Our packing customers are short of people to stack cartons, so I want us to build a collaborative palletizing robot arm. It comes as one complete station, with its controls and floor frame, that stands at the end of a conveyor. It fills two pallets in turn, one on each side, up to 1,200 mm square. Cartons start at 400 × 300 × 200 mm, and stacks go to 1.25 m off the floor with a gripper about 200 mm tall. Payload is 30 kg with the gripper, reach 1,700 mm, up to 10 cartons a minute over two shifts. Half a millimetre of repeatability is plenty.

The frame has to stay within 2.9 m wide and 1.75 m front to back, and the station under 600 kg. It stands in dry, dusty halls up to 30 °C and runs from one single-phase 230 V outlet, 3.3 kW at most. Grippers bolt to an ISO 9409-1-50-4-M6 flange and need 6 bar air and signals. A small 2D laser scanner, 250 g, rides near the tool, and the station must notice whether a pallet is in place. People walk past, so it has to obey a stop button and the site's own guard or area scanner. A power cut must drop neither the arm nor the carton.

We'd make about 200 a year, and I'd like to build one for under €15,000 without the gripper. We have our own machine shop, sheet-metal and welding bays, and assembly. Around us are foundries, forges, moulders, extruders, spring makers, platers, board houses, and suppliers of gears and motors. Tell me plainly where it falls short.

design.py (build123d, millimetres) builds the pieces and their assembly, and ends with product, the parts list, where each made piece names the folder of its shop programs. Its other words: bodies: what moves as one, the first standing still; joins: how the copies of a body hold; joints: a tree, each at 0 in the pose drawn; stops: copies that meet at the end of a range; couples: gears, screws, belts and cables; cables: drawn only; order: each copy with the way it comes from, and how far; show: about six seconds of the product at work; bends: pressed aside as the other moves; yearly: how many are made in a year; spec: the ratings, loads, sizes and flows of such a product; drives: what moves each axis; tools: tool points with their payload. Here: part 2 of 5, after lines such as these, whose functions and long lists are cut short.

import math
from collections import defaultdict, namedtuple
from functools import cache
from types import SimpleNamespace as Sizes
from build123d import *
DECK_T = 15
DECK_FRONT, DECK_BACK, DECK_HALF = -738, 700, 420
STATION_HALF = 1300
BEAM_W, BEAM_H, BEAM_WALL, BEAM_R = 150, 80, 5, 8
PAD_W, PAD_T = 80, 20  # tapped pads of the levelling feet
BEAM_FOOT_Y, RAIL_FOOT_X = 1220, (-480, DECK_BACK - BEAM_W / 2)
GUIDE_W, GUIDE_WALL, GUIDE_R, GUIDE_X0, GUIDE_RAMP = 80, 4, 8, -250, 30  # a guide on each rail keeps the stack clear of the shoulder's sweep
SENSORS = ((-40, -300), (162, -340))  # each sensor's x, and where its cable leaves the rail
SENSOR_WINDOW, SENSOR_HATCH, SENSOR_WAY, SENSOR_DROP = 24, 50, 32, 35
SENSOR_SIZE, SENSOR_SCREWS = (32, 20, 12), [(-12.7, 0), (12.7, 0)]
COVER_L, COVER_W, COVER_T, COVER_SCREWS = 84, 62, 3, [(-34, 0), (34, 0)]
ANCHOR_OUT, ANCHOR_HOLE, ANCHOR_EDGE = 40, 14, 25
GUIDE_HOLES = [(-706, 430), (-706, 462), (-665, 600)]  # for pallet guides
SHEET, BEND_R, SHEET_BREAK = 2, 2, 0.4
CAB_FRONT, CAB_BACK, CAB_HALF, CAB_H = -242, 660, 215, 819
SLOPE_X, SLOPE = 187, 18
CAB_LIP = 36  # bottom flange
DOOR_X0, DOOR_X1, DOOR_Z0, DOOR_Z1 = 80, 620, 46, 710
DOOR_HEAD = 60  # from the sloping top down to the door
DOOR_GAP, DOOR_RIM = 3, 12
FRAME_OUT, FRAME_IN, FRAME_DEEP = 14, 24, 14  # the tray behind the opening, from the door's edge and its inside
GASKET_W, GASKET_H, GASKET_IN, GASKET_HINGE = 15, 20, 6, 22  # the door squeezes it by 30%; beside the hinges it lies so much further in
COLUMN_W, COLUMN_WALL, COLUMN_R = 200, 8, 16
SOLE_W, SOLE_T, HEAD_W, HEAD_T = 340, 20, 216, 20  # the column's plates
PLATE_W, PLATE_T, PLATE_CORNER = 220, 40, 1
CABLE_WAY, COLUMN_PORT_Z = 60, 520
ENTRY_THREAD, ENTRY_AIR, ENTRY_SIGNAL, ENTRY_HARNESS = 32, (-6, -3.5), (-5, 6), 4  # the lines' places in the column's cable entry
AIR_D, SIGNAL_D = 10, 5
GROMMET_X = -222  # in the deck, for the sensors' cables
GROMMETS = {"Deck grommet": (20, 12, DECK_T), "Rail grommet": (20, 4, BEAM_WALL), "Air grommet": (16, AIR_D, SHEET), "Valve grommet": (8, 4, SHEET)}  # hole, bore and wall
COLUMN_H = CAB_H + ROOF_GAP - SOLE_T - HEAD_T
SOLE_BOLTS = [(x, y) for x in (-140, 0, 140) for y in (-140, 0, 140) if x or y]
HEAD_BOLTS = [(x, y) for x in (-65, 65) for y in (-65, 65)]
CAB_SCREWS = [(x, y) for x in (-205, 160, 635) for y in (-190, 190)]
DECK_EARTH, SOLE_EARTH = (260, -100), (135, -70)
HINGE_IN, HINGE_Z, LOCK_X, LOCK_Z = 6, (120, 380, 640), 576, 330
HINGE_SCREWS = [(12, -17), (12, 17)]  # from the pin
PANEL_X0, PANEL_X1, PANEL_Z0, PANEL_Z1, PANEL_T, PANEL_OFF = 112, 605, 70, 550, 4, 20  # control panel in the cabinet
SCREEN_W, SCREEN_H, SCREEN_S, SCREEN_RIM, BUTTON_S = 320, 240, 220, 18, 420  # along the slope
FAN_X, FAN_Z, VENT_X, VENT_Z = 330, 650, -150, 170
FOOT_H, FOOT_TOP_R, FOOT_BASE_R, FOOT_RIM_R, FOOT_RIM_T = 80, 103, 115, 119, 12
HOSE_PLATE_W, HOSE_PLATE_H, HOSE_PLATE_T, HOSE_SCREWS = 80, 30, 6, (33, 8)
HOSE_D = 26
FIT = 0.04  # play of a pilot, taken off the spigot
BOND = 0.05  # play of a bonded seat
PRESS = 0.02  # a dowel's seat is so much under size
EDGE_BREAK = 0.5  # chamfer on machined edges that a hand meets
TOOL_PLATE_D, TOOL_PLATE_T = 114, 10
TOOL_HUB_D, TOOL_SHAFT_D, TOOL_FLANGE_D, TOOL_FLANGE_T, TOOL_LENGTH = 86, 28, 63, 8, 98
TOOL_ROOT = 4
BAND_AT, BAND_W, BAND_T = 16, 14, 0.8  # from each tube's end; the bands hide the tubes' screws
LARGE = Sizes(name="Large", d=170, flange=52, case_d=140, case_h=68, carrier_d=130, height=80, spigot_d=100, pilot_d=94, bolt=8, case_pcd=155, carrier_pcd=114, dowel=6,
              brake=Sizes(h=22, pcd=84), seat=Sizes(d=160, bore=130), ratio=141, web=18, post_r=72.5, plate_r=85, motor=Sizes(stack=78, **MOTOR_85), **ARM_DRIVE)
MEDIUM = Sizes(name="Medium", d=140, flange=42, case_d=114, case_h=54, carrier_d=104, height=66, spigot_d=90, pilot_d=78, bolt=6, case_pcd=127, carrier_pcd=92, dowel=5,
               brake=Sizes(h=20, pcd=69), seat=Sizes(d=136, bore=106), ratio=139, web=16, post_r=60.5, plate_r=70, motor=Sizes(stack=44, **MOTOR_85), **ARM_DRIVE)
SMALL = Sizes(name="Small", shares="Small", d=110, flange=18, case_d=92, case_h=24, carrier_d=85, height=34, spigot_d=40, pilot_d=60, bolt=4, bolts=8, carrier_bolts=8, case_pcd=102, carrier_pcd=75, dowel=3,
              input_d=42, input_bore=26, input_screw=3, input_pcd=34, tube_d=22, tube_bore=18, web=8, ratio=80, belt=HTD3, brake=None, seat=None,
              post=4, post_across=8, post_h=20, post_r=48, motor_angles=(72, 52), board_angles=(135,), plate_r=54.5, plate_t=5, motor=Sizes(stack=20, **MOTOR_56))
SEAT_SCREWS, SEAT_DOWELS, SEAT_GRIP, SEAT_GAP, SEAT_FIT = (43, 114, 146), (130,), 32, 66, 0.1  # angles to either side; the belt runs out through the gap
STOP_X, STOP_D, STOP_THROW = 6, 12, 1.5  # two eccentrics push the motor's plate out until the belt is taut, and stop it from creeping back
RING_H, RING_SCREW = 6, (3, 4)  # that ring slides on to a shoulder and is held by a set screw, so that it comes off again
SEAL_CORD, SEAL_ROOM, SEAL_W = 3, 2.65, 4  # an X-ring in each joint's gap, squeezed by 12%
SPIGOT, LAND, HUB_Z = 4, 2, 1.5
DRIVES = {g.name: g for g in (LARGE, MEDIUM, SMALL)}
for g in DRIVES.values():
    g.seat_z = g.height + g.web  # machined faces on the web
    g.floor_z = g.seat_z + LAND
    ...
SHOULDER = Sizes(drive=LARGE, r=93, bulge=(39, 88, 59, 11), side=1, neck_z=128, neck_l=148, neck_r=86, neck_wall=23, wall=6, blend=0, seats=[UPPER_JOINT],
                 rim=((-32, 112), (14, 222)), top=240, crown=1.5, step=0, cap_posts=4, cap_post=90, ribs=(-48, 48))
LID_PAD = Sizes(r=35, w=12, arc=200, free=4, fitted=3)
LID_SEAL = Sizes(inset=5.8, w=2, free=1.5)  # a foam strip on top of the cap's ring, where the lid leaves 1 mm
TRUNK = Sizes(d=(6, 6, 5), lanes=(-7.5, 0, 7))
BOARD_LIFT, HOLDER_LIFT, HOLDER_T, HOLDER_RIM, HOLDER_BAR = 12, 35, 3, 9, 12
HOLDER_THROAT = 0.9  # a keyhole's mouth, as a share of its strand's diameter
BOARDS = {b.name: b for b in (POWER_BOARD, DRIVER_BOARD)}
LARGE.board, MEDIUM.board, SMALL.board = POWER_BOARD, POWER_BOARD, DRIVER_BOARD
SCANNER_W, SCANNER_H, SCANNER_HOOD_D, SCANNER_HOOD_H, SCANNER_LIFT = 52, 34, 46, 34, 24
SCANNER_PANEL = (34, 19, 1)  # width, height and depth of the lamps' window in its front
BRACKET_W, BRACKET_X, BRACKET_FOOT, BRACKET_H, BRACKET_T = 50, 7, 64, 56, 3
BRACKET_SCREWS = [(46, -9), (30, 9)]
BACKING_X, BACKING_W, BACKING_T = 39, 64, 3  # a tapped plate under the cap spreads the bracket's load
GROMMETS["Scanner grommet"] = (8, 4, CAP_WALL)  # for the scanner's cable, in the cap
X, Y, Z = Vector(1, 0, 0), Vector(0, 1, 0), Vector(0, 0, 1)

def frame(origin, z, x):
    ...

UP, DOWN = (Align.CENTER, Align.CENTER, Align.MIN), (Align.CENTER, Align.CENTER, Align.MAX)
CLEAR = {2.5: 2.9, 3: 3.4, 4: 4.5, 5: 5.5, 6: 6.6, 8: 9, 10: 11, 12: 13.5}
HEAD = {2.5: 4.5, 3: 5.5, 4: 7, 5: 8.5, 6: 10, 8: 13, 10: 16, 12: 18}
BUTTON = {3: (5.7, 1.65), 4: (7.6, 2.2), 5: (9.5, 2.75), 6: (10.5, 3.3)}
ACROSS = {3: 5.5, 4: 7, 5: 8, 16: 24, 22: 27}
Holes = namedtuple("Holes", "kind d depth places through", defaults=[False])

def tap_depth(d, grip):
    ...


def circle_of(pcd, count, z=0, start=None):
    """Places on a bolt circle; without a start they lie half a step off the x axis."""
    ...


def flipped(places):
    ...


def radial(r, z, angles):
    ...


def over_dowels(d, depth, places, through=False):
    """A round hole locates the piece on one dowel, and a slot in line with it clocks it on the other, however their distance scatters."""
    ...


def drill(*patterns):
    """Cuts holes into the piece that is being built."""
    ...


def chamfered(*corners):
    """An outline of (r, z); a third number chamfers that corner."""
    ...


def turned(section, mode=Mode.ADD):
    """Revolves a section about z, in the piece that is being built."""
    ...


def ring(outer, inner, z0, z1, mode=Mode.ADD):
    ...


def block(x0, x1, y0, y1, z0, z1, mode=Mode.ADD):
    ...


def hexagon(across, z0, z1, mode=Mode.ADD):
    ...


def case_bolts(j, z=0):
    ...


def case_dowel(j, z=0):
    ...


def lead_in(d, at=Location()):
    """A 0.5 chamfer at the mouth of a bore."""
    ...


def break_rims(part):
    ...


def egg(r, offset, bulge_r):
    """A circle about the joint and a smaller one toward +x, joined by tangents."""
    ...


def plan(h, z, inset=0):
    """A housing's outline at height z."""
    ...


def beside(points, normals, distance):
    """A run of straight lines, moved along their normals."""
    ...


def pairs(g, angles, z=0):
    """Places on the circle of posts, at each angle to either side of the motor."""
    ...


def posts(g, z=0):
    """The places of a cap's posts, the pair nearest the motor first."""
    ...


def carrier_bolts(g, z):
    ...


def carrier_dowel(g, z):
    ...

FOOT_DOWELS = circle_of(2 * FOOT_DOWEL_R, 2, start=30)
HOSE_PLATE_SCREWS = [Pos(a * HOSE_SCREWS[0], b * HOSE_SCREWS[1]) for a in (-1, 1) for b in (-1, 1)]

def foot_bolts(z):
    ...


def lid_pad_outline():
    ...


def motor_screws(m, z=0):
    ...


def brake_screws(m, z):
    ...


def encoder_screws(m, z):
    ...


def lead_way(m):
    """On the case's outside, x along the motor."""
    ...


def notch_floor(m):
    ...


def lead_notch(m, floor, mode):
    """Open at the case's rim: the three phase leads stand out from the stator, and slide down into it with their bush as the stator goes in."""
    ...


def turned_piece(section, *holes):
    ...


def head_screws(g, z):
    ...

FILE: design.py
def belt_stop_holes():
    """For its screw, and for the pin that turns it."""
    t = LARGE.plate_t
    return [Holes("drill", CLEAR[4], t, [Pos(-STOP_THROW, 0, t)], True), Holes("drill", 2, 5, [Pos(3.5, 0, t)])]


@cache
def make_belt_stop():
    with BuildPart() as part:
        Cylinder(STOP_D / 2, LARGE.plate_t, align=UP)
        drill(*belt_stop_holes())
    return part.part


def sunk_holes(d, thickness, places):
    mouth = 2.24 * d
    return [Holes("drill", CLEAR[d], thickness, places, True), Holes("sink", mouth, (mouth - CLEAR[d]) / 2, places)]


def motor_plate_holes(g):
    return sunk_holes(g.motor.screw, g.plate_t, flipped([Pos(g.belt.centres, 0) * p for p in motor_screws(g.motor)]))


def motor_plate_outline(g):
    """The slots let the plate slide, to tension the belt; nothing but the motor goes with it."""
    with BuildSketch(mode=Mode.PRIVATE) as sketch:
        add(egg(g.plate_r, g.belt.centres, g.motor.d / 2))
        with Locations((g.split[1], 0)):
            Rectangle(200, 200, align=(Align.MAX, Align.CENTER), mode=Mode.SUBTRACT)
        Circle(g.tube_d / 2 + 6, mode=Mode.SUBTRACT)
        with Locations((g.belt.centres, 0)):
            Circle(g.motor.pilot_d / 2 + 0.1, mode=Mode.SUBTRACT)
        with Locations(*pairs(g, g.motor_angles)):
            SlotCenterToCenter(2, CLEAR[g.post] + 0.2, mode=Mode.SUBTRACT)
    return sketch.sketch


@cache
def make_motor_plate(size):
    g = DRIVES[size]
    return plate(motor_plate_outline(g), g.plate_t, *motor_plate_holes(g))


def board_plate_holes(g):
    t = g.plate_t
    fixing = ([Holes("drill", CLEAR[g.post], t, pairs(g, g.board_angles, t), True), *over_dowels(4, t, pairs(g, SEAT_DOWELS, t), True)] if g.seat
              else sunk_holes(g.post, t, pairs(g, g.board_angles, t)))
    return [*fixing, *tapped(3, t, g.board.holes), Holes("tap", 2.5, t, head_screws(g, t), True)]


def board_plate_outline(g):
    """Carries the board and the output encoder's head; dowels, or in a wrist its countersunk screws, keep it true to the axis."""
    with BuildSketch(mode=Mode.PRIVATE) as sketch:
        Circle(g.plate_r)
        with Locations((g.split[0], 0)):
            Rectangle(200 if g.seat else g.split[0] - g.board.x0 + 1, 200, align=(Align.MAX, Align.CENTER), mode=Mode.INTERSECT)
        Circle(g.tube_d / 2 + 6, mode=Mode.SUBTRACT)
    return sketch.sketch


@cache
def make_board_plate(size):
    g = DRIVES[size]
    return plate(board_plate_outline(g), g.plate_t, *board_plate_holes(g))


def cable_holder_outline(b):
    """A frame high over the board. Each strand snaps into a tight keyhole: its joint's twist is spread over the length below, and kept off its plug."""
    held = b.holes[:b.held]
    with BuildSketch(mode=Mode.PRIVATE) as window:
        Circle(b.holder_r - HOLDER_RIM)
        with Locations((-HOLDER_BAR / 2, 0)):
            Rectangle(200, 200, align=(Align.MAX, Align.CENTER), mode=Mode.INTERSECT)
        if b.link_x:
            with Locations(*held[2:]):
                Circle(6.5, mode=Mode.SUBTRACT)
    with BuildSketch(mode=Mode.PRIVATE) as sketch:
        Circle(b.holder_r)
        with Locations((HOLDER_BAR / 2, 0)):
            Rectangle(HOLDER_BAR / 2 - b.holder_x0 + 1, 200, align=(Align.MAX, Align.CENTER), mode=Mode.INTERSECT)
        add(window.sketch, mode=Mode.SUBTRACT)
        for x, throat in [(0, Align.MAX), (b.link_x, Align.MIN)][:2 if b.link_x else 1]:
            for d, lane in zip(b.harness.d, b.harness.lanes):
                with Locations((x, lane)):
                    Circle(d / 2 - 0.1, mode=Mode.SUBTRACT)
                    Rectangle(HOLDER_RIM, HOLDER_THROAT * d, align=(throat, Align.CENTER), mode=Mode.SUBTRACT)
        with Locations(*held):
            Circle(CLEAR[3] / 2, mode=Mode.SUBTRACT)
    return sketch.sketch


@cache
def make_cable_holder(board):
    return plate(cable_holder_outline(BOARDS[board]), HOLDER_T)


@cache
def make_heat_block(board):
    length, width, height = BOARDS[board].heat[2:]
    with BuildPart() as part:
        block(0, length, -width / 2, width / 2, -height / 2, height / 2)
    return part.part


def board_outline(b):
    with BuildSketch(mode=Mode.PRIVATE) as sketch:
        Circle(b.r)
        with Locations(((b.x0 + b.x1) / 2, 0)):
            Rectangle(b.x1 - b.x0, 3 * b.r, mode=Mode.INTERSECT)
        with Locations((b.notch, 0)):
            SlotCenterToCenter(2 * b.notch, 2 * b.notch, mode=Mode.SUBTRACT)
        if b.post_notch:
            with Locations(*[p * Pos(-b.post_notch, 0) for p in posts(MEDIUM)[2:]]):
                SlotCenterToCenter(2 * b.post_notch, 2 * b.post_notch, mode=Mode.SUBTRACT)
        with Locations(*b.holes):
            Circle(1.6, mode=Mode.SUBTRACT)
    return sketch.sketch


@cache
def make_board(name):
    b = BOARDS[name]
    pegs = [Holes("drill", d, b.t, [Pos(*b.plugs[plug][:2], b.t) * Rot(0, 0, b.plugs[plug][2]) * Pos(x, y)], True) for plug in b.pegs for x, y, d in b.pegs[plug]]
    return plate(board_outline(b), b.t, *pegs)


# ================================================================ tool end and fittings
TOOL_HUB_PCD, TOOL_HUB_PILOT = 76, 30


def tool_plate_section():
    r, t = TOOL_PLATE_D / 2, TOOL_PLATE_T
    return chamfered((TOOL_HUB_PILOT / 2, -t, 0.5), (r, -t, 1), (r, 0, 0.5), (SMALL.spigot_d / 2, 0, 0.5), (SMALL.spigot_d / 2, -SPIGOT - 2.5), (TOOL_HUB_PILOT / 2, -SPIGOT - 2.5))


def tool_plate_holes():
    t = TOOL_PLATE_T
    return [Holes("tap", SMALL.bolt, t, case_bolts(SMALL), True), Holes("ream", SMALL.dowel - PRESS, 2 * SMALL.dowel, [case_dowel(SMALL)]), Holes("tap", 5, t, circle_of(TOOL_HUB_PCD, 6), True),
            Holes("ream", 4 - PRESS, t, [Pos(TOOL_HUB_PCD / 2, 0)], True)]


@cache
def make_tool_plate():
    return turned_piece(tool_plate_section(), *tool_plate_holes())


def tool_shaft_section():
    """Solid, so that it shuts the wrist. The lower flange is ISO 9409-1-50-4-M6, with its 63 h8 rim and its 31.5 H7 pilot 6 deep."""
    t, end, pilot = TOOL_FLANGE_T, -TOOL_LENGTH, (TOOL_HUB_PILOT - FIT) / 2
    return chamfered((0, end + 6), (15.75, end + 6), (15.75, end, 0.5), (TOOL_FLANGE_D / 2, end, 0.5), (TOOL_FLANGE_D / 2, end + t, EDGE_BREAK), (TOOL_SHAFT_D / 2, end + t, TOOL_ROOT), (TOOL_SHAFT_D / 2, -t, TOOL_ROOT),
                     (TOOL_HUB_D / 2, -t, EDGE_BREAK), (TOOL_HUB_D / 2, 0, 0.5), (pilot, 0), (pilot, 3, 0.5), (0, 3))


def tool_shaft_holes():
    t = TOOL_FLANGE_T
    return [Holes("drill", CLEAR[5], t, circle_of(TOOL_HUB_PCD, 6), True), Holes("ream", 4, t, [Pos(TOOL_HUB_PCD / 2, 0)], True),
            Holes("tap", 6, t, flipped(circle_of(50, 4, -TOOL_LENGTH)), True), Holes("ream", 6, t, flipped([Pos(25, 0, -TOOL_LENGTH)]), True)]


@cache
def make_tool_shaft():
    return turned_piece(tool_shaft_section(), *tool_shaft_holes())


def hose_plate_outline():
    with BuildSketch(mode=Mode.PRIVATE) as sketch:
        RectangleRounded(HOSE_PLATE_W, HOSE_PLATE_H, 3)
        with Locations(*HOSE_PLATE_SCREWS):
            Circle(CLEAR[4] / 2, mode=Mode.SUBTRACT)
    return sketch.sketch


def hose_plate_holes():
    return [Holes("tap", 20, HOSE_PLATE_T, [Pos(0, 0, HOSE_PLATE_T)], True)]


@cache
def make_hose_plate():
    with BuildPart() as part:
        extrude(hose_plate_outline(), amount=HOSE_PLATE_T)
        drill(*hose_plate_holes())
    return part.part


def folded(corners, y0, y1, t=SHEET):
    """A strip of sheet between y0 and y1, bent to a radius of its thickness. corners: (x, z) of its outside, turning right all the way."""
    points = [Vector(x, z) for x, z in corners]
    inner = beside(points, [(b - a).normalized().rotate(Axis.Z, -90) for a, b in zip(points, points[1:])], t)
    with BuildSketch(Plane.XZ.offset(-y0), mode=Mode.PRIVATE) as sketch:
        with BuildLine():
            FilletPolyline(*points, radius=2 * t)
            FilletPolyline(*inner, radius=t)
            Line(points[0], inner[0])
            Line(points[-1], inner[-1])
        make_face()
    return Solid.extrude(sketch.sketch.face(), Y * (y1 - y0))


def scanner_backing_outline():
    return Pos(BACKING_X, 0) * square(BACKING_W, 16)


def scanner_backing_holes():
    return tapped(3, BACKING_T, BRACKET_SCREWS)


@cache
def make_scanner_backing():
    return plate(scanner_backing_outline(), BACKING_T, *scanner_backing_holes())


SCANNER_SCREWS = [frame((BRACKET_X, y, SCANNER_LIFT + SCANNER_H / 2), -X, Z) for y in (-18, 18)]


@cache
def make_scanner_bracket():
    half = BRACKET_W / 2
    with BuildPart() as part:
        add(folded([(BRACKET_X + BRACKET_FOOT, 0), (BRACKET_X, 0), (BRACKET_X, BRACKET_H)], -half, half, BRACKET_T))
        fillet(part.edges().filter_by(Axis.Z).group_by(Axis.X)[-1], half - 2)
        with BuildSketch():
            with Locations(*[(BRACKET_X + 34, y) for _, y in BRACKET_SCREWS]):
                SlotCenterToCenter(30, CLEAR[3])
        extrude(amount=BRACKET_T, mode=Mode.SUBTRACT)
        drill(Holes("drill", CLEAR[3], BRACKET_T, SCANNER_SCREWS, True), Holes("drill", 7, BRACKET_T, [frame((BRACKET_X, 0, SCANNER_LIFT + 6), -X, Z)], True))
    return part.part


# ================================================================ floor frame and column
BEAM_X = DECK_FRONT + BEAM_W / 2
RAIL_Y = DECK_HALF - BEAM_W / 2
BEAM_L, RAIL_L, CROSS_L = 2 * (STATION_HALF - BEAM_WALL), DECK_BACK - DECK_FRONT - BEAM_W - BEAM_WALL, 2 * (DECK_HALF - BEAM_W)
RAIL_X0 = DECK_FRONT + BEAM_W
FEET = [(BEAM_X, side * BEAM_FOOT_Y) for side in (-1, 1)] + [(x, side * RAIL_Y) for x in RAIL_FOOT_X for side in (-1, 1)]
ANCHOR_AT = BEAM_W / 2 + ANCHOR_OUT


def frame_tube(length, *holes):
    """Along x from 0, about its own axis."""
    with BuildPart() as part:
        with BuildSketch(Plane.YZ):
            RectangleRounded(BEAM_W, BEAM_H, BEAM_R)
            RectangleRounded(BEAM_W - 2 * BEAM_WALL, BEAM_H - 2 * BEAM_WALL, BEAM_R - BEAM_WALL, mode=Mode.SUBTRACT)
        extrude(amount=length)
        drill(*holes)
    return part.part


def stem_holes(xs, sides):
    return Holes("drill", 20, BEAM_WALL + 1, [frame((x, 0, side * BEAM_H / 2), Z * side, X) for x in xs for side in sides], True)


def beam_holes():
    return [stem_holes([BEAM_L / 2 + side * BEAM_FOOT_Y for side in (-1, 1)], [-1])]


RAIL_GROMMETS = [frame((x - RAIL_X0, side * BEAM_W / 2, 0), Y * side, X) for ends in SENSORS for x, side in zip(ends, (-1, 1))]


def rail_holes():
    """Drilled top and bottom, so that one rail serves both sides."""
    return [stem_holes([x - RAIL_X0 for x in RAIL_FOOT_X], [-1, 1]), Holes("drill", GROMMETS["Rail grommet"][0], BEAM_WALL + 1, RAIL_GROMMETS, True)]


@cache
def make_front_beam():
    return frame_tube(BEAM_L, *beam_holes())


@cache
def make_rail():
    return frame_tube(RAIL_L, *rail_holes())


@cache
def make_cross_member():
    return frame_tube(CROSS_L)


GUIDE_L, RAMP_RUN = DECK_BACK - GUIDE_X0, GUIDE_W / math.tan(math.radians(GUIDE_RAMP))
RAMP_L = (GUIDE_W - GUIDE_WALL) / math.sin(math.radians(GUIDE_RAMP))


HATCHES = [frame((x - GUIDE_X0, 0, side * GUIDE_W / 2), Z * side, X) for x, _ in SENSORS for side in (1, -1)]


def guide_holes():
    """Hatches and cover screws top and bottom, so that one guide serves both sides; the sensors' windows; and room for the rail's grommets."""
    windows, behind = [[frame((x - GUIDE_X0, side * GUIDE_W / 2, 0), Y * side, X) for x, _ in SENSORS] for side in (1, -1)]
    return [*[Holes("drill", d, GUIDE_WALL, spots, True) for d, spots in ((SENSOR_HATCH, HATCHES), (SENSOR_WINDOW, windows), (SENSOR_WAY, behind))],
            Holes("tap", 4, GUIDE_WALL, [at * Pos(*p) for at in HATCHES for p in COVER_SCREWS], True), deburred(SENSOR_HATCH, HATCHES), deburred(SENSOR_WINDOW, windows)]


@cache
def make_pallet_guide():
    """Along x from 0, about its own axis, with the rail toward -y; both ends are cut to a ramp."""
    half = GUIDE_W / 2
    with BuildPart() as part:
        with BuildSketch(Plane.YZ):
            RectangleRounded(GUIDE_W, GUIDE_W, GUIDE_R)
            RectangleRounded(GUIDE_W - 2 * GUIDE_WALL, GUIDE_W - 2 * GUIDE_WALL, GUIDE_R - GUIDE_WALL, mode=Mode.SUBTRACT)
        extrude(amount=GUIDE_L)
        with BuildSketch():
            Polygon((0, -half), (GUIDE_L, -half), (GUIDE_L - RAMP_RUN, half), (RAMP_RUN, half), align=None)
        extrude(amount=GUIDE_W, both=True, mode=Mode.INTERSECT)
        drill(*guide_holes())
    return part.part


def sensor_cover_outline():
    with BuildSketch(mode=Mode.PRIVATE) as sketch:
        RectangleRounded(COVER_L, COVER_W, 6)
        for d, centres in ((CLEAR[4], COVER_SCREWS), (CLEAR[3], SENSOR_SCREWS)):
            with Locations(*centres):
                Circle(d / 2, mode=Mode.SUBTRACT)
    return sketch.sketch


@cache
def make_sensor_cover():
    return plate(sensor_cover_outline(), COVER_T)


def guide_ramp_outline():
    with BuildSketch(mode=Mode.PRIVATE) as sketch:
        RectangleRounded(RAMP_L, GUIDE_W, 3, align=(Align.MIN, Align.CENTER))
    return sketch.sketch


@cache
def make_guide_ramp():
    return plate(guide_ramp_outline(), GUIDE_WALL)


def plate(outline, thickness, *holes):
    with BuildPart() as part:
        extrude(outline, amount=thickness)
        drill(*holes)
    return part.part


def square(width, radius, *bores):
    """A square plate's outline; bores: (diameter, centres)."""
    with BuildSketch(mode=Mode.PRIVATE) as sketch:
        RectangleRounded(width, width, radius)
        for d, centres in bores:
            with Locations(*centres):
                Circle(d / 2, mode=Mode.SUBTRACT)
    return sketch.sketch


def tapped(d, thickness, centres):
    return [Holes("tap", d, thickness, [Pos(x, y, thickness) for x, y in centres], True)]


def deburred(d, places):
    return Holes("sink", d + 2 * EDGE_BREAK, EDGE_BREAK, places)


def tube_cap_outline():
    with BuildSketch(mode=Mode.PRIVATE) as sketch:
        RectangleRounded(BEAM_W, BEAM_H, BEAM_R)
    return sketch.sketch


@cache
def make_tube_cap():
    return plate(tube_cap_outline(), BEAM_WALL)


def foot_pad_outline():
    return square(PAD_W, 8)


def foot_pad_holes():
    return tapped(16, PAD_T, [(0, 0)])


@cache
def make_foot_pad():
    return plate(foot_pad_outline(), PAD_T, *foot_pad_holes())


def anchor_pad_outline():
    with BuildSketch(mode=Mode.PRIVATE) as sketch:
        with Locations((-PAD_W / 2, 0)):
            RectangleRounded(PAD_W / 2 + ANCHOR_AT + ANCHOR_EDGE, PAD_W, 8, align=(Align.MIN, Align.CENTER))
    return sketch.sketch


def anchor_pad_holes():
    return foot_pad_holes() + [Holes("drill", ANCHOR_HOLE, PAD_T, [Pos(ANCHOR_AT, 0, PAD_T)], True)]


@cache
def make_anchor_pad():
    return plate(anchor_pad_outline(), PAD_T, *anchor_pad_holes())


def deck_outline():
    half = [(DECK_BACK, DECK_HALF), (RAIL_X0, DECK_HALF), (RAIL_X0, STATION_HALF), (DECK_FRONT, STATION_HALF)]
    with BuildSketch(mode=Mode.PRIVATE) as sketch:
        Polygon(*half, *[(x, -y) for x, y in half[::-1]], align=None)
        fillet(sketch.vertices(), 4)
        with Locations((GROMMET_X, 0)):
            Circle(GROMMETS["Deck grommet"][0] / 2, mode=Mode.SUBTRACT)
    return sketch.sketch


def deck_holes():
    guides = [(x, side * y) for x, y in GUIDE_HOLES for side in (-1, 1)]
    mouths = deburred(8, [Pos(x, y, DECK_T) for x, y in guides])
    return tapped(10, DECK_T, SOLE_BOLTS) + tapped(6, DECK_T, CAB_SCREWS) + tapped(8, DECK_T, guides) + [Holes("tap", 4, 7, [Pos(*DECK_EARTH, DECK_T)]), mouths]


@cache
def make_deck():
    with BuildPart() as part:
        extrude(deck_outline(), amount=DECK_T)
        break_rims(part)
        drill(*deck_holes())
    return part.part


def sole_outline():
    return square(SOLE_W, 15)


def sole_holes():
    return [Holes("drill", CLEAR[10] + 1, SOLE_T, [Pos(x, y, SOLE_T) for x, y in SOLE_BOLTS], True), Holes("tap", 4, 7, [Pos(*SOLE_EARTH, SOLE_T)])]


@cache
def make_column_sole():
    return plate(sole_outline(), SOLE_T, *sole_holes())


def head_outline():
    return square(HEAD_W, 12, (CABLE_WAY, [(0, 0)]))


def head_holes():
    return tapped(12, HEAD_T, HEAD_BOLTS)


@cache
def make_column_head():
    return plate(head_outline(), HEAD_T, *head_holes())


def column_holes():
    return [Holes("tap", ENTRY_THREAD, COLUMN_WALL + 1, [frame((COLUMN_W / 2, 0, COLUMN_PORT_Z), X, Z)], True)]


@cache
def make_column():
    with BuildPart() as part:
        with BuildSketch():
            RectangleRounded(COLUMN_W, COLUMN_W, COLUMN_R)
            RectangleRounded(COLUMN_W - 2 * COLUMN_WALL, COLUMN_W - 2 * COLUMN_WALL, COLUMN_R - COLUMN_WALL, mode=Mode.SUBTRACT)
        extrude(amount=COLUMN_H)
        drill(*column_holes())
    return part.part


PLATE_SINK = 14


def mounting_plate_outline():
    return square(PLATE_W, PLATE_CORNER)


def mounting_plate_holes():
    top = [Pos(x, y, PLATE_T) for x, y in HEAD_BOLTS]
    return [Holes("drill", CLEAR[12], PLATE_T, top, True), Holes("spot", 20, PLATE_SINK, top), Holes("tap", 10, tap_depth(10, FOOT_RIM_T - LAND), foot_bolts(PLATE_T)),
            Holes("ream", 8 - PRESS, 16, [Pos(0, 0, PLATE_T) * p for p in FOOT_DOWELS])]


@cache
def make_mounting_plate():
    with BuildPart() as part:
        extrude(mounting_plate_outline(), amount=PLATE_T)
        break_rims(part)
        Cylinder(CABLE_WAY / 2, PLATE_T, align=UP, mode=Mode.SUBTRACT)
        lead_in(CABLE_WAY, Pos(0, 0, PLATE_T))
        drill(*mounting_plate_holes())
    return part.part


# ================================================================ cabinet, with z = 0 on the deck
def roof_z(x):
    return CAB_H - max(x - SLOPE_X, 0) * math.tan(math.radians(SLOPE))


CAB_CORNERS = [(CAB_FRONT, 0), (CAB_FRONT, CAB_H), (SLOPE_X, CAB_H), (CAB_BACK, roof_z(CAB_BACK)), (CAB_BACK, 0)]
ON_SLOPE = frame((SLOPE_X, 0, CAB_H), Z.rotate(Axis.Y, SLOPE), X.rotate(Axis.Y, SLOPE))
BUTTONS = [ON_SLOPE * Pos(BUTTON_S, y) for y in (-120, 0, 60, 140)]  # stop, start, reset and brake release
SERVICES = [frame((CAB_BACK, y, z), X, Z) for y, z in ((0, 540), (100, 160))]  # main switch and mains inlet
SOCKETS = [frame((CAB_BACK, 20, z), X, Z) for z in (380, 320, 260)]  # for guard or area scanner, further stop buttons and conveyor
# The air units hang outside the back wall: condensate, exhaust and every push-in joint stay out of the cabinet, and they are set and drained with the door shut
ON_BACK = frame((CAB_BACK, 0, 0), X, Y)
AT_FILTER, AT_VALVE, AIR_BEND = ON_BACK * Pos(-125, 290), ON_BACK * Pos(-80, 440), 35
VALVE_PORT, VALVE_PLUG = 20, 46  # from the valve's middle
WALL_GROMMETS = {"Air grommet": AT_VALVE * Pos(-VALVE_PORT - 2 * AIR_BEND, 0), "Valve grommet": AT_VALVE * Pos(VALVE_PLUG, AIR_BEND)}
AIR_SCREWS = [Pos(-14, 0), Pos(14, 0)]
SCREEN_SCREWS = [Pos(a * (SCREEN_H - SCREEN_RIM) / 2, b * (SCREEN_W - 60) / 2) for a in (-1, 1) for b in (-1, 1)]

PANEL_POSTS = [(x, z) for x in (PANEL_X0 + 15, PANEL_X1 - 15) for z in (PANEL_Z0 + 15, PANEL_Z1 - 15)]
FAN_SCREWS = [(a * 52.5, b * 52.5) for a in (-1, 1) for b in (-1, 1)]
PANEL_HOLE = 22.4
BEND = BEND_R + SHEET


def door_corners(gap=0):
    """(x, z) round the door, or with a gap round its opening."""
    head = DOOR_HEAD - gap / math.cos(math.radians(SLOPE))
    knee = SLOPE_X + (CAB_H - head - DOOR_Z1 - gap) / math.tan(math.radians(SLOPE))
    return [(DOOR_X0 - gap, DOOR_Z0 - gap), (DOOR_X1 + gap, DOOR_Z0 - gap), (DOOR_X1 + gap, roof_z(DOOR_X1 + gap) - head), (knee, DOOR_Z1 + gap), (DOOR_X0 - gap, DOOR_Z1 + gap)]


def door_outline(inset):
    """(x, z) round the door's inside, clear of its hinges."""
    return [(x + GASKET_HINGE * (x < SLOPE_X), z) for x, z in door_corners(-inset)]


def flange(a, b, outward, inward, depth):
    """A rim bent off the edge from a to b of a panel's outer face: outward leaves the panel there, inward points into the cabinet."""
    with BuildSketch(mode=Mode.PRIVATE) as sketch:
        with Locations((0, BEND)):
            Circle(BEND)
            Circle(BEND_R, mode=Mode.SUBTRACT)
        Rectangle(BEND, BEND, align=Align.MIN, mode=Mode.INTERSECT)
        with Locations((BEND_R, BEND)):
            Rectangle(SHEET, depth - BEND, align=Align.MIN)
    return Solid.extrude(frame(a, outward.cross(inward), outward) * sketch.sketch.face(), b - a)


def side_panel(side):
    y = side * CAB_HALF
    with BuildPart() as part:
        with BuildSketch(Plane.XZ.offset(-y)) as face:
            Polygon(*[(x, max(z, BEND)) for x, z in CAB_CORNERS[::-1]], align=None)
            fillet(face.vertices().filter_by_position(Axis.Y, 100, CAB_H + 1), BEND)
        extrude(amount=side * SHEET)
        add(flange(Vector(CAB_FRONT, y, BEND), Vector(CAB_BACK, y, BEND), -Z, Y * -side, CAB_LIP))
        drill(Holes("drill", 8, SHEET, [Pos(x, at, SHEET) for x, at in CAB_SCREWS if at * side > 0], True))
    return part.part


def open_edges(panel, side):
    """The cut edges of a panel's outer face that a hand meets: its outline and the door's opening, without the bends."""
    face, bends = panel.faces().filter_by(Plane.XZ).sort_by(Axis((0, 0, 0), Y * side))[-1], panel.faces().filter_by(GeomType.CYLINDER).edges().filter_by(GeomType.LINE)
    wires = [face.outer_wire(), *[wire for wire in face.inner_wires() if wire.length > CAB_H]]
    return [edge for wire in wires for edge in wire.edges() if edge not in bends and edge.length > DOOR_RIM]


def dressed(panel, side):
    """Those edges are ground to a chamfer."""
    with BuildPart() as part:
        add(panel)
        chamfer(open_edges(part.part, side), SHEET_BREAK)
    return part.part


def folded_door_side():
    with BuildPart() as part:
        add(side_panel(-1))
        with BuildSketch(Plane.XZ.offset(CAB_HALF)):
            Polygon(*door_corners(DOOR_GAP), align=None)
        extrude(amount=-SHEET, mode=Mode.SUBTRACT)
    return part.part


@cache
def make_door_side():
    return dressed(folded_door_side(), -1)


def folded_fan_side():
    """Vents, fan and the control panel's standoffs."""
    with BuildPart() as part:
        add(side_panel(1))
        with BuildSketch(Plane.XZ.offset(-CAB_HALF)):
            with Locations((FAN_X, FAN_Z), (VENT_X, VENT_Z)):
                with GridLocations(0, 11, 1, 9):
                    SlotOverall(90, 6)
            with Locations(*[(x + dx, z + dz) for x, z in ((FAN_X, FAN_Z), (VENT_X, VENT_Z)) for dx, dz in FAN_SCREWS]):
                Circle(CLEAR[4] / 2)
            with Locations(*PANEL_POSTS):
                Circle(STANDOFF_D / 2)
        extrude(amount=SHEET, mode=Mode.SUBTRACT)
    return part.part


@cache
def make_fan_side():
    return dressed(folded_fan_side(), 1)


@cache
def make_hood():
    """Front, roof, sloping desk and back in one strip, between the sides."""
    half = CAB_HALF - SHEET
    with BuildPart() as part:
        add(folded(CAB_CORNERS, -half, half))
        with Locations(Pos(), Pos(CAB_FRONT + CAB_BACK, 0) * Rot(0, 0, 180)):  # over the sides' bottom flanges
            block(CAB_FRONT - 1, CAB_BACK + 1, CAB_HALF - CAB_LIP - 0.5, CAB_HALF, -1, SHEET + 0.5, Mode.SUBTRACT)
            block(CAB_FRONT - 1, CAB_BACK + 1, CAB_HALF - BEND, CAB_HALF, -1, BEND, Mode.SUBTRACT)
        block(-HEAD_W / 2 - 1, HEAD_W / 2 + 1, -HEAD_W / 2 - 1, HEAD_W / 2 + 1, CAB_H - 5, CAB_H + 1, Mode.SUBTRACT)
        with BuildSketch(ON_SLOPE * Pos(SCREEN_S, 0)):
            RectangleRounded(SCREEN_H - 2 * SCREEN_RIM, SCREEN_W - 2 * SCREEN_RIM, 3)
            with Locations(*SCREEN_SCREWS):
                Circle(CLEAR[4] / 2)
        extrude(amount=-SHEET, mode=Mode.SUBTRACT)
        drill(Holes("drill", PANEL_HOLE, SHEET, BUTTONS + SERVICES + SOCKETS, True), Holes("drill", CLEAR[4], SHEET, [at * p for at in (AT_FILTER, AT_VALVE) for p in AIR_SCREWS], True),
              *[Holes("drill", GROMMETS[name][0], SHEET, [at], True) for name, at in WALL_GROMMETS.items()])
    return part.part


AT_LOCK = frame((LOCK_X, -CAB_HALF, LOCK_Z), -Y, X)


def folded_door():
    """Stiffened by rims along its bottom, its sloping top and its lock side; the last is deeper, and closes on the frame's floor."""
    (x0, z0), (x1, _), (_, z1), (knee, top), _ = door_corners()
    drop, fall = BEND / math.cos(math.radians(SLOPE)), math.tan(math.radians(SLOPE))
    at = lambda x, z: Vector(x, -CAB_HALF, z)
    edge, low, high = x1 - BEND, z0 + BEND, z1 - drop + BEND * fall
    with BuildPart() as part:
        with BuildSketch(Plane.XZ.offset(CAB_HALF)):
            Polygon((x0, low), (edge, low), (edge, high), (knee, top - drop), (knee - SHEET, top - drop), (knee - SHEET, top), (x0, top), align=None)
        extrude(amount=-SHEET)
        add(flange(at(x0, low), at(edge - SHEET, low), -Z, Y, DOOR_RIM))
        add(flange(at(knee, top - drop), at(edge - SHEET, high + SHEET * fall), Z.rotate(Axis.Y, SLOPE), Y, DOOR_RIM))
        add(flange(at(edge, low + SHEET), at(edge, high - SHEET), X, Y, SHEET + FRAME_DEEP))
        drill(Holes("drill", PANEL_HOLE, SHEET, [AT_LOCK], True))
    return part.part


@cache
def make_door():
    return dressed(folded_door(), -1)


FRAME_Y = -CAB_HALF + SHEET + FRAME_DEEP  # the tray's floor


def hinge_screws():
    return [frame((DOOR_X0 + HINGE_IN + x, FRAME_Y + SHEET, z + dz), Y, X) for z in HINGE_Z for x, dz in HINGE_SCREWS]


@cache
def make_door_frame():
    """A tray behind the opening, seam welded to the side and at its corners: it carries gasket and hinges, and the lock's cam goes behind it."""
    corners = [Vector(x, FRAME_Y + SHEET, z) for x, z in door_corners(FRAME_OUT - BEND)]
    with BuildPart() as part:
        with BuildSketch(Plane.XZ.offset(-FRAME_Y)):
            Polygon(*door_corners(FRAME_OUT - BEND), align=None)
            Polygon(*door_outline(FRAME_IN), align=None, mode=Mode.SUBTRACT)
        extrude(amount=-SHEET)
        for a, b in zip(corners, corners[1:] + corners[:1]):
            along = (b - a).normalized()
            add(flange(a + along * SHEET / 2, b - along * SHEET / 2, Y.cross(along), -Y, SHEET + FRAME_DEEP))
        drill(Holes("drill", CLEAR[4], SHEET, hinge_screws(), True))
    return part.part


@cache
def make_door_gasket():
    """Drawn as the shut door squeezes it."""
    with BuildPart() as part:
        with BuildSketch(Plane.XZ.offset(-FRAME_Y)):
            Polygon(*door_outline(GASKET_IN), align=None)
            Polygon(*door_outline(GASKET_IN + GASKET_W), align=None, mode=Mode.SUBTRACT)
        extrude(amount=FRAME_DEEP + 0.3)
    return part.part


# On the control panel, all: (x, z) of each unit's middle and its width, height and depth
SUPPLY, CONTROLLER = Sizes(at=(310, 245), size=(178, 278, 64)), Sizes(at=(500, 245), size=(150, 240, 70))
RAIL_Z, RAIL_LENGTH = 470, 460
MODULES = {"Breaker": (170, 36, 85, 72), "Mains filter": (216, 50, 90, 70), "Logic supply": (264, 40, 100, 110), "Branch fuses": (305, 36, 75, 60), "Safety relay": (349, 45, 100, 112),
           "Drive fuse": (389, 27, 85, 70), "Contactor": (430, 45, 85, 90), "Precharge relay": (518, 16, 78, 70), "Earth terminals": (545, 32, 60, 48)}
RESISTOR = Sizes(at=(480, 404), size=(50, 16, 16), screws=[(-19.85, -10.7), (19.85, 10.7)], tags=33)
STANDOFF_D = 7.1


def unit_screws(unit):
    w, h, _ = unit.size
    return [(a * (w / 2 - 12), b * (h / 2 + 8)) for a in (-1, 1) for b in (-1, 1)]


RAIL_SCREWS = [((PANEL_X0 + PANEL_X1) / 2 + side * (RAIL_LENGTH / 2 - 12), RAIL_Z) for side in (-1, 1)]
EARTH_STUD = (560, 410)


def control_panel_outline():
    with BuildSketch(mode=Mode.PRIVATE) as sketch:
        with Locations((PANEL_X0, PANEL_Z0)):
            RectangleRounded(PANEL_X1 - PANEL_X0, PANEL_Z1 - PANEL_Z0, 6, align=Align.MIN)
        with Locations(*PANEL_POSTS):
            Circle(CLEAR[5] / 2, mode=Mode.SUBTRACT)
    return sketch.sketch


def control_panel_holes():
    units = [(u.at[0] + x, u.at[1] + z) for u in (SUPPLY, CONTROLLER) for x, z in unit_screws(u)]
    return tapped(4, PANEL_T, units + RAIL_SCREWS + [EARTH_STUD]) + tapped(3, PANEL_T, [(RESISTOR.at[0] + x, RESISTOR.at[1] + z) for x, z in RESISTOR.screws])


@cache
def make_control_panel():
    return plate(control_panel_outline(), PANEL_T, *control_panel_holes())


# ================================================================ standard parts
@cache
def make_cap_screw(d, length):
    with BuildPart() as part:
        turned(chamfered((0, -length), (d / 2, -length, 0.12 * d), (d / 2, 0), (HEAD[d] / 2, 0), (HEAD[d] / 2, d, 0.1 * d), (0, d)))
        hexagon(0.78 * d, 0.45 * d, d, Mode.SUBTRACT)
    return part.part


@cache
def make_button_screw(d, length):
    head, high = BUTTON[d]
    with BuildPart() as part:
        turned(chamfered((0, -length), (d / 2, -length, 0.12 * d), (d / 2, 0), (head / 2, 0), (head / 2, 0.15 * high), (0.42 * head, 0.55 * high), (0.22 * head, high), (0, high)))
        hexagon(0.6 * d, 0.35 * high, high, Mode.SUBTRACT)
    return part.part


@cache
def make_sunk_screw(d, length):
    with BuildPart() as part:
        turned(chamfered((0, -length), (d / 2, -length, 0.1 * d), (d / 2, -0.62 * d), (1.12 * d, 0), (0, 0)))
        hexagon(0.6 * d, -0.4 * d, 0, Mode.SUBTRACT)
    return part.part


@cache
def make_set_screw(d, length):
    with BuildPart() as part:
        turned(chamfered((0, -length), (d / 2, -length, 0.12 * d), (d / 2, 0), (0, 0)))
        hexagon(d / 2, -(d + 1) / 2, 0, Mode.SUBTRACT)
    return part.part


@cache
def make_lid_screw():
    return turned_piece([(0, -13), (0.3, -13), (1.45, -10.7), (1.45, 0), (2.75, 0), (2.75, 1.4), (1.8, 2.4), (0, 2.4)])


@cache
def make_dowel(d, length):
    return turned_piece(chamfered((0, 0), (d / 2, 0, d / 10), (d / 2, length, d / 10), (0, length)))


DIAMOND_PINS = {3: (10, 6), 4: (16, 9), 5: (16, 10), 6: (20, 12)}  # whole length, and that of the shank


@cache
def make_diamond_pin(d):
    """Its head bears on two lands toward y and is relieved toward x, where the pilot lies: it only clocks, however their distance scatters."""
    (length, shank), head, land = DIAMOND_PINS[d], (d - FIT) / 2, d / 8
    with BuildPart() as part:
        turned(chamfered((0, 0), (d / 2, 0, d / 10), (d / 2, shank), (head, shank), (head, length, d / 8), (0, length)))
        with BuildSketch(Plane.XY.offset(shank)):
            Circle(d)
            Polygon((3 * land, 0), (land, head), (-land, head), (-3 * land, 0), (-land, -head), (land, -head), align=None, mode=Mode.SUBTRACT)
            Rectangle(2 * land, 2 * d, mode=Mode.SUBTRACT)
        extrude(amount=length, mode=Mode.SUBTRACT)
    return part.part


NUT_H = {4: 3.2, 16: 14.8, 22: 5}


@cache
def make_nut(d):
    with BuildPart() as part:
        hexagon(ACROSS[d], 0, NUT_H[d])
        Cylinder(d / 2, NUT_H[d], align=UP, mode=Mode.SUBTRACT)
    return part.part


def stud(d, length):
    """A tall spacer's stud passes a plate or the board."""
    return 2 * d if length <= BOARD_LIFT else 3 * d


@cache
def make_spacer(d, length):
    """Hexagon spacer with a stud below and a tapped hole on top."""
    with BuildPart() as part:
        hexagon(ACROSS[d], 0, length)
        Cylinder(d / 2, stud(d, length), align=DOWN)
        ring(d, 0, length - min(length - 3, 12), length, Mode.SUBTRACT)
    return part.part


POST_STUD, POST_THREAD = 8, 12


@cache
def make_motor_post(size):
    """Stout aluminium, to lead a wrist motor's heat into the housing."""
    g = DRIVES[size]
    with BuildPart() as part:
        hexagon(g.post_across, 0, g.post_h)
        Cylinder(g.post / 2, POST_STUD, align=DOWN)
        ring(g.post, 0, g.post_h - POST_THREAD, g.post_h, Mode.SUBTRACT)
    return part.part


@cache
def make_key(size):
    width, length = DRIVES[size].belt.key
    with BuildPart() as part:
        with BuildSketch():
            SlotOverall(length, width)
        extrude(amount=width)
    return part.part


@cache
def make_weld_stud():
    return turned_piece(chamfered((0, 0), (2.75, 0), (2.75, 1), (2, 1), (2, 8, 0.4), (0, 8)))


@cache
def make_panel_standoff():
    with BuildPart() as part:
        ring(STANDOFF_D, 5, 0, PANEL_OFF)
    return part.part


@cache
def make_bearing_ring(size, outer):
    bore, outside, width = DRIVES[size].motor.bearing
    split = bore + 0.32 * (outside - bore)
    with BuildPart() as part:
        if outer:
            turned(chamfered((split / 2 + 0.05, 0), (outside / 2, 0, 0.3), (outside / 2, width, 0.3), (split / 2 + 0.05, width)))
        else:
            ring(split, bore, 0, width)
    return part.part


# ================================================================ bought units of the joints, all
COVER = 6  # the reducer's output cover, which carries the cable tube


BRAKE_SINK = 3.5  # of its screws' heads


def axis_brake_screws(g, z):
    return circle_of(g.brake.pcd, 4, z)


def carrier_holes(g):
    brake = [Holes("tap", 3, tap_depth(3, g.brake.h - BRAKE_SINK), axis_brake_screws(g, g.height + SPIGOT))] if g.brake else []
    return [Holes("tap", g.bolt, tap_depth(g.bolt, g.web), carrier_bolts(g, g.height)), Holes("ream", g.dowel, 2 * g.dowel, [carrier_dowel(g, g.height)]), *brake]


def input_holes(g):
    return [Holes("tap", g.input_screw, 10, circle_of(g.input_pcd, 4, g.input_z))]


@cache
def make_reducer_case(size):
    """The output: in the arm the pin ring and in the wrist the flexspline, with the outer race of the main bearing."""
    g = DRIVES[size]
    spigot, room = (g.spigot_d - FIT) / 2, g.carrier_d / 2 + 0.1
    return turned_piece(chamfered((g.tube_d / 2 + 0.5, -SPIGOT), (spigot, -SPIGOT, 0.5), (spigot, 0), (g.d / 2, 0, 0.5), (g.d / 2, g.flange, 1), (g.case_d / 2, g.flange), (g.case_d / 2, g.case_h, 1),
                                  (room, g.case_h), (room, COVER), (g.tube_d / 2 + 0.5, COVER)),
                        Holes("drill", CLEAR[g.bolt], g.flange, case_bolts(g, g.flange)), Holes("ream", g.dowel, 2 * g.dowel, flipped([case_dowel(g)])))


@cache
def make_reducer_carrier(size):
    g = DRIVES[size]
    bore, pilot = g.input_d / 2 + 0.1, (g.pilot_d - FIT) / 2
    return turned_piece(chamfered((bore, COVER + 0.1), (g.carrier_d / 2, COVER + 0.1), (g.carrier_d / 2, g.height, 0.5), (pilot, g.height), (pilot, g.height + SPIGOT, 0.5), (bore, g.height + SPIGOT)),
                        *carrier_holes(g))


@cache
def make_reducer_input(size):
    """In the arm's joints it has two flats, for the brake's hub."""
    g = DRIVES[size]
    with BuildPart() as part:
        turned(chamfered((g.input_bore / 2, COVER + 0.1), (g.input_d / 2, COVER + 0.1), (g.input_d / 2, g.input_z, 0.5), (g.input_bore / 2, g.input_z)))
        if g.brake:
            with Locations(Rot(0, 0, 0), Rot(0, 0, 180)):
                block(g.input_d / 2 - 1, g.input_d, -15, 15, g.height + SPIGOT + HUB_Z, g.input_z, Mode.SUBTRACT)
        drill(*input_holes(g))
    return part.part


@cache
def make_joint_seal(size):
    """An X-ring, drawn at its free thickness: two lips press on the housing and two on the reducer's case."""
    r, half, waist = DRIVES[size].d / 2 + SEAL_ROOM / 2, SEAL_CORD / 2, 0.35 * SEAL_CORD
    lobe = [Vector(waist, 0), Vector(half, 0.5 * half), Vector(half, 0.8 * half), Vector(0.8 * half, half), Vector(0.5 * half, half)]
    return turned_piece([(r + p.X, SEAL_W - half + p.Y) for turn in range(0, 360, 90) for p in (corner.rotate(Axis.Z, turn) for corner in lobe)])


def tip_r(belt, teeth):
    return teeth * belt.pitch / (2 * math.pi) - belt.line


def toothed(belt, teeth, z0, z1):
    """An HTD pulley's toothed body, in the piece that is being built."""
    with BuildSketch(Plane.XY.offset(z0), mode=Mode.PRIVATE) as sketch:
        Circle(tip_r(belt, teeth))
        with PolarLocations(tip_r(belt, teeth) - belt.depth + belt.groove, teeth):
            SlotOverall(2 * belt.groove, belt.groove, mode=Mode.SUBTRACT)
    extrude(sketch.sketch, amount=z1 - z0)


def pulley_seat(g):
    """Where the large pulley's screw heads bear, above the end of the reducer's input."""
    return g.belt.width + 2 - g.belt.pilot - g.input_screw - 0.5


@cache
def make_input_pulley(size):
    """z = 0 is the end of the reducer's input."""
    g = DRIVES[size]
    top = g.belt.width + 2 - g.belt.pilot
    with BuildPart() as part:
        toothed(g.belt, g.belt.large, -g.belt.pilot, top)
        ring(g.input_d + FIT, 0, -g.belt.pilot, 0, Mode.SUBTRACT)
        ring(g.input_bore, 0, 0, top, Mode.SUBTRACT)
        screws = circle_of(g.input_pcd, 4, top)
        drill(Holes("drill", CLEAR[g.input_screw], top, screws), Holes("spot", HEAD[g.input_screw] + 0.6, top - pulley_seat(g), screws))
    return part.part


def key_top(belt):
    return belt.bore / 2 - belt.keyseat + belt.key[0]


@cache
def make_motor_pulley(size):
    """z = 0 is the belt's lower edge; the set screw bears on the key."""
    belt = DRIVES[size].belt
    with BuildPart() as part:
        toothed(belt, belt.small, -0.5, belt.width + 0.5)
        ring(belt.flange, 0, -1.5, -0.5)
        ring(belt.flange, 0, belt.width + 0.5, belt.width + 1.5)
        ring(belt.bore, 0, -1.5, belt.width + 1.5, Mode.SUBTRACT)
        block(0, key_top(belt) + 0.3, -belt.key[0] / 2, belt.key[0] / 2, -1.5, belt.width + 1.5, Mode.SUBTRACT)
        drill(Holes("drill", belt.set_screw[0], belt.flange / 2, radial(belt.flange / 2, belt.width / 2, [0])))
    return part.part


@cache
def make_belt(size):
    belt = DRIVES[size].belt
    large, small = tip_r(belt, belt.large), tip_r(belt, belt.small)
    with BuildPart() as part:
        extrude(egg(large + belt.back, belt.centres, small + belt.back), amount=belt.width)
        extrude(egg(large, belt.centres, small), amount=belt.width, mode=Mode.SUBTRACT)
    return part.part


@cache
def make_stator(size):
    m = DRIVES[size].motor
    gap, back, coil, top = m.gap_d / 2, m.bore / 2, m.bore / 2 - 3, m.stack + m.winding
    return turned_piece(chamfered((gap, 0), (gap + 2, 0), (gap + 2, -m.winding, 1.5), (coil, -m.winding, 1.5), (coil, 0), (back, 0), (back, m.stack), (coil, m.stack), (coil, top, 1.5), (gap + 2, top, 1.5),
                                  (gap + 2, m.stack), (gap, m.stack)))


@cache
def make_rotor(size):
    m = DRIVES[size].motor
    return turned_piece(chamfered((m.rotor_bore / 2, 0, 0.5), (m.gap_d / 2 - 0.6, 0), (m.gap_d / 2 - 0.6, m.stack), (m.rotor_bore / 2, m.stack)))


def brake_holes(m):
    return [Holes("tap", 2.5, 7, encoder_screws(m, m.brake_h))]


@cache
def make_brake(size):
    m = DRIVES[size].motor
    hub, disc = m.brake_bore / 2 + 3.5, m.brake_pcd / 2 - 3.5
    return turned_piece(chamfered((hub, 0), (m.brake_d / 2, 0, 0.5), (m.brake_d / 2, m.brake_h, 0.5), (hub, m.brake_h), (hub, 7), (disc, 7), (disc, 3), (hub, 3)),
                        Holes("drill", CLEAR[m.brake_screw], m.brake_h, brake_screws(m, m.brake_h)), *brake_holes(m))


@cache
def make_brake_disc(size):
    m = DRIVES[size].motor
    r = m.brake_bore / 2
    with BuildPart() as part:
        ring(m.brake_bore + 6, m.brake_bore, HUB_Z, 13)
        ring(m.brake_pcd - 8, m.brake_bore + 5, 3.1, 6.9)
        block(r - 1, r + 0.5, -r * 0.75, r * 0.75, HUB_Z + 1.5, 13)
    return part.part


@cache
def make_axis_brake(size):
    """A hollow brake, piloted in the web's bore and screwed to the reducer."""
    g = DRIVES[size]
    r, hub, disc, screws = g.pilot_d / 2 - 0.1, g.input_d / 2 + 2.5, g.brake.pcd / 2 - 3, axis_brake_screws(g, g.brake.h)
    return turned_piece(chamfered((hub, 0), (r, 0, 0.5), (r, g.brake.h, 0.5), (hub, g.brake.h), (hub, 7), (disc, 7), (disc, 3), (hub, 3)),
                        Holes("drill", CLEAR[3], g.brake.h, screws), Holes("spot", HEAD[3] + 0.5, BRAKE_SINK, screws))


@cache
def make_axis_brake_disc(size):
    g = DRIVES[size]
    r = g.input_d / 2
    with BuildPart() as part:
        ring(g.input_d + 4, g.input_d + FIT, HUB_Z, 13)
        ring(g.brake.pcd - 7, g.input_d + 3, 3.1, 6.9)
        with Locations(Rot(0, 0, 0), Rot(0, 0, 180)):
            block(r - 1 + FIT / 2, r + 0.5, -7.5, 7.5, HUB_Z, 13)
    return part.part


@cache
def make_lead_bush(size):
    m = DRIVES[size].motor
    r, wall = m.lead_hole / 2, (m.d - m.bore) / 2
    return turned_piece([(m.lead_d / 2, 1.5), (r + 1, 1.5), (r + 1, 0), (r, 0), (r, -wall), (m.lead_d / 2, -wall)])


@cache
def make_notch_bush():
    """Fills the notch in a large motor's case, from its floor at z = 0 up to the end shield."""
    m = LARGE.motor
    with BuildPart() as part:
        ring(m.d, m.bore + BOND, 0, m.case_h - notch_floor(m))
        lead_notch(m, 0, Mode.INTERSECT)
        drill(Holes("drill", m.lead_d, m.d - m.bore, [Pos(0, 0, -notch_floor(m)) * lead_way(m) * Pos(0, lane) for lane in m.lead_lanes], True))
    return part.part


@cache
def make_lid_pad():
    """Drawn at its free thickness."""
    return plate(lid_pad_outline(), LID_PAD.free)


@cache
def make_lid_seal():
    """Drawn at its free thickness."""
    with BuildPart() as part:
        extrude(plan(SHOULDER, 0, LID_SEAL.inset), amount=LID_SEAL.free)
        extrude(plan(SHOULDER, 0, LID_SEAL.inset + LID_SEAL.w), amount=LID_SEAL.free, mode=Mode.SUBTRACT)
    return part.part


@cache
def make_gap_pad(board):
    """Drawn at its free thickness."""
    b = BOARDS[board]
    length, width = b.heat[2:4]
    with BuildPart() as part:
        block(0, length, -width / 2, width / 2, 0, b.pad)
    return part.part


ENCODER_H, ENCODER_EAR = 9, 3


@cache
def make_motor_encoder(size):
    m = DRIVES[size].motor
    with BuildPart() as part:
        with BuildSketch():
            SlotCenterToCenter(m.ears, 7, rotation=90)
        extrude(amount=ENCODER_EAR)
        Cylinder(m.ears / 2 - 4, ENCODER_H - (size == "Small"), align=UP)
        ring(10, 0, 0, 2.5, Mode.SUBTRACT)
        drill(Holes("drill", CLEAR[2.5], ENCODER_EAR, encoder_screws(m, ENCODER_EAR)))
    return part.part


@cache
def make_encoder_magnet():
    return turned_piece([(0, 0), (3, 0), (3, 2.5), (0, 2.5)])


@cache
def make_encoder_ring(size):
    r = DRIVES[size].tube_d / 2
    with BuildPart() as part:
        turned(chamfered((r - 0.5, 0, 0.3), (r + 4, 0), (r + 4, RING_H), (r - 0.5, RING_H)))
        drill(Holes("tap", RING_SCREW[0], 5, radial(r + 4, RING_H / 2, [0]), True))
    return part.part


HEAD_H = 4


@cache
def make_read_head():
    """Its screws lie on x = 0; the sensor reaches over the ring toward +x."""
    with BuildPart() as part:
        block(-4, 4, -13, 13, 0, HEAD_H)
        block(4, 10, -5, 5, 0, HEAD_H)
        drill(Holes("drill", CLEAR[2.5], HEAD_H, [Pos(0, y, HEAD_H) for y in (-9, 9)]))
    return part.part


# ================================================================ bought units outside the arm
def scanner_holes():
    return [Holes("tap", 3, 8, [frame((0, y, SCANNER_H / 2), -X, Z) for y in (-18, 18)])]


@cache
def make_scanner_base():
    with BuildPart() as part:
        block(0, SCANNER_W, -SCANNER_W / 2, SCANNER_W / 2, 0, SCANNER_H - 5)
        fillet(part.edges().filter_by(Axis.Z), 4)
        chamfer(part.edges().group_by(Axis.Z)[0], 2)
        with BuildSketch(frame((SCANNER_W, 0, SCANNER_H / 2 - 1), X, Y)):
            RectangleRounded(*SCANNER_PANEL[:2], 3)
        extrude(amount=-SCANNER_PANEL[2], mode=Mode.SUBTRACT)
        drill(*scanner_holes())
    return part.part


@cache
def make_scanner_hood():
    with BuildPart() as part:
        block(0, SCANNER_W, -SCANNER_W / 2, SCANNER_W / 2, SCANNER_H - 5, SCANNER_H)
        fillet(part.edges().filter_by(Axis.Z), 4)
        with Locations((SCANNER_W / 2, 0, SCANNER_H)):
            Cone(SCANNER_HOOD_D / 2 - 2, SCANNER_HOOD_D / 2, SCANNER_HOOD_H, align=UP)
        fillet(part.edges().group_by(Axis.Z)[-1], 2)
    return part.part


def hose_offset(t):
    return t.d / 2 + BAND_T + 2 + HOSE_D / 2


@cache
def make_band(d):
    """A worm-drive band with the hose's eye on +x and its screw on -x."""
    r, eye = d / 2, d / 2 + BAND_T + 2 + HOSE_D / 2
    with BuildPart() as part:
        ring(d + 2 * BAND_T, d, -BAND_W / 2, BAND_W / 2)
        block(r + 0.3, r + 3, -8, 8, -BAND_W / 2, BAND_W / 2)
        block(-r - 3, -r - 0.3, -11, 11, -BAND_W / 2 - 1, BAND_W / 2 + 1)
        with Locations(frame((-r - 6, -11, 0), Y, Z)):
            Cylinder(4.5, 22, align=UP)
            Cylinder(3.5, 30, align=UP)
        with Locations((eye, 0, 0)):
            Cylinder(HOSE_D / 2 + 1.7, 8)
            Cylinder(HOSE_D / 2 + 0.2, BAND_W + 1, mode=Mode.SUBTRACT)
    return part.part


@cache
def make_hose_gland():
    with BuildPart() as part:
        turned(chamfered((8, -10), (10, -10, 0.5), (10, 0), (14, 0), (14, 8), (16, 8, 1), (16, 30, 2), (HOSE_D / 2 + 0.1, 30), (HOSE_D / 2 + 0.1, 10), (8, 10)))
        with BuildSketch():
            RegularPolygon(13.5, 6, major_radius=False)
            Circle(10)
            Circle(9, mode=Mode.SUBTRACT)
        extrude(amount=6)
    return part.part


@cache
def make_cable_entry():
    r = ENTRY_THREAD / 2
    with BuildPart() as part:
        turned(chamfered((0, -10), (r, -10, 0.5), (r, 0), (r + 2, 0), (r + 2, 20, 2), (0, 20)))
        hexagon(40, 0, 6)
        lines = [(AIR_D, *ENTRY_AIR), (SIGNAL_D, *ENTRY_SIGNAL), *[(d, ENTRY_HARNESS, -lane) for d, lane in zip(TRUNK.d, TRUNK.lanes)]]
        drill(*[Holes("drill", d + 0.1, 30, [Pos(across, lane, 20)]) for d, across, lane in lines])
    return part.part


FOOT_STEM = 80


@cache
def make_levelling_foot():
    with BuildPart() as part:
        turned(chamfered((0, 0), (40, 0), (40, 5), (16, 11), (8, 11), (8, FOOT_STEM, 1), (0, FOOT_STEM)))
        hexagon(19, 11, 18)
    return part.part


def pallet_sensor_holes():
    return [Holes("tap", 3, SENSOR_SIZE[2], [Pos(*p) for p in SENSOR_SCREWS], True)]


@cache
def make_pallet_sensor():
    """Hangs below z = 0, with its lens toward +y and its plug behind."""
    w, deep, t = SENSOR_SIZE
    with BuildPart() as part:
        block(-w / 2, w / 2, -deep / 2, deep / 2, -t, 0)
        with Locations(frame((0, -deep / 2, -t / 2), -Y, X)):
            Cylinder(4, 10, align=UP)
        drill(*pallet_sensor_holes())
    return part.part


@cache
def make_grommet(name):
    hole, bore, wall = GROMMETS[name]
    r = hole / 2
    return turned_piece(chamfered((bore / 2, 2), (r + 4, 2, 1), (r + 4, 0), (r, 0), (r, -wall), (r + 1.2, -wall), (r, -wall - 3), (bore / 2, -wall - 3)))


@cache
def make_earth_lug():
    with BuildPart() as part:
        ring(9, 4.3, 0, 1)
        block(3, 9, -2.5, 2.5, 0, 1)
        block(9, 18, -2.5, 2.5, 0, 5)
    return part.part


@cache
def make_lock_washer():
    return turned_piece([(2.15, 0), (4, 0), (4, 0.5), (2.15, 0.5)])


def panel_unit(*front):
    """A unit for a 22 mm panel hole (IEC 60947-5-1): its M22 barrel below z = 0, its front as given."""
    return turned_piece(chamfered((0, -40), (9.5, -40), (9.5, -14), (11, -14, 0.5), (11, 0), *front))


@cache
def make_stop_button():
    return panel_unit((15, 0), (15, 10), (10, 10), (10, 18), (20, 18), (20, 30, 5), (0, 30))


@cache
def make_push_button():
    return panel_unit((15, 0), (15, 9, 1), (11.5, 9), (11.5, 8), (0, 8))


@cache
def make_main_switch():
    with BuildPart() as part:
        add(panel_unit((32, 0), (32, 12, 3), (0, 12)))
        block(-24, 24, -5, 5, 12, 32)
    return part.part


@cache
def make_mains_inlet():
    return panel_unit((16, 0), (16, 3), (12, 3), (12, 18), (9, 18), (9, 5), (0, 5))


@cache
def make_signal_socket():
    return panel_unit((14, 0), (14, 4, 1), (6, 4), (6, 14), (4, 14), (4, 6), (0, 6))


def air_unit_holes():
    return [Holes("tap", 4, 8, flipped(AIR_SCREWS))]


@cache
def make_air_filter():
    """Bowl down and knob up; its ports are on the sides, at the height of its screws, and the site's air comes in on -x."""
    with BuildPart() as part:
        block(-20, 20, -18, 18, 0, 40)
        with Locations(frame((0, 0, 20), Y, X)):
            Cylinder(17, 100, align=DOWN)
            Cylinder(14, 65, align=UP)
        with Locations(frame((-20, 0, 20), -X, Y)):
            Cylinder(9, 16, align=UP)
            Cylinder(AIR_D / 2, 16, align=UP, mode=Mode.SUBTRACT)
        drill(*air_unit_holes())
    return part.part


@cache
def make_air_valve():
    """Inlet and silencer point down."""
    with BuildPart() as part:
        block(-32, 32, -11, 11, 0, 35)
        block(-60, 60, -10, 10, 4, 32)
        with Locations(frame((-VALVE_PORT, -11, 20), -Y, X)):
            Cylinder(8, 32, align=UP)
        drill(*air_unit_holes())
    return part.part
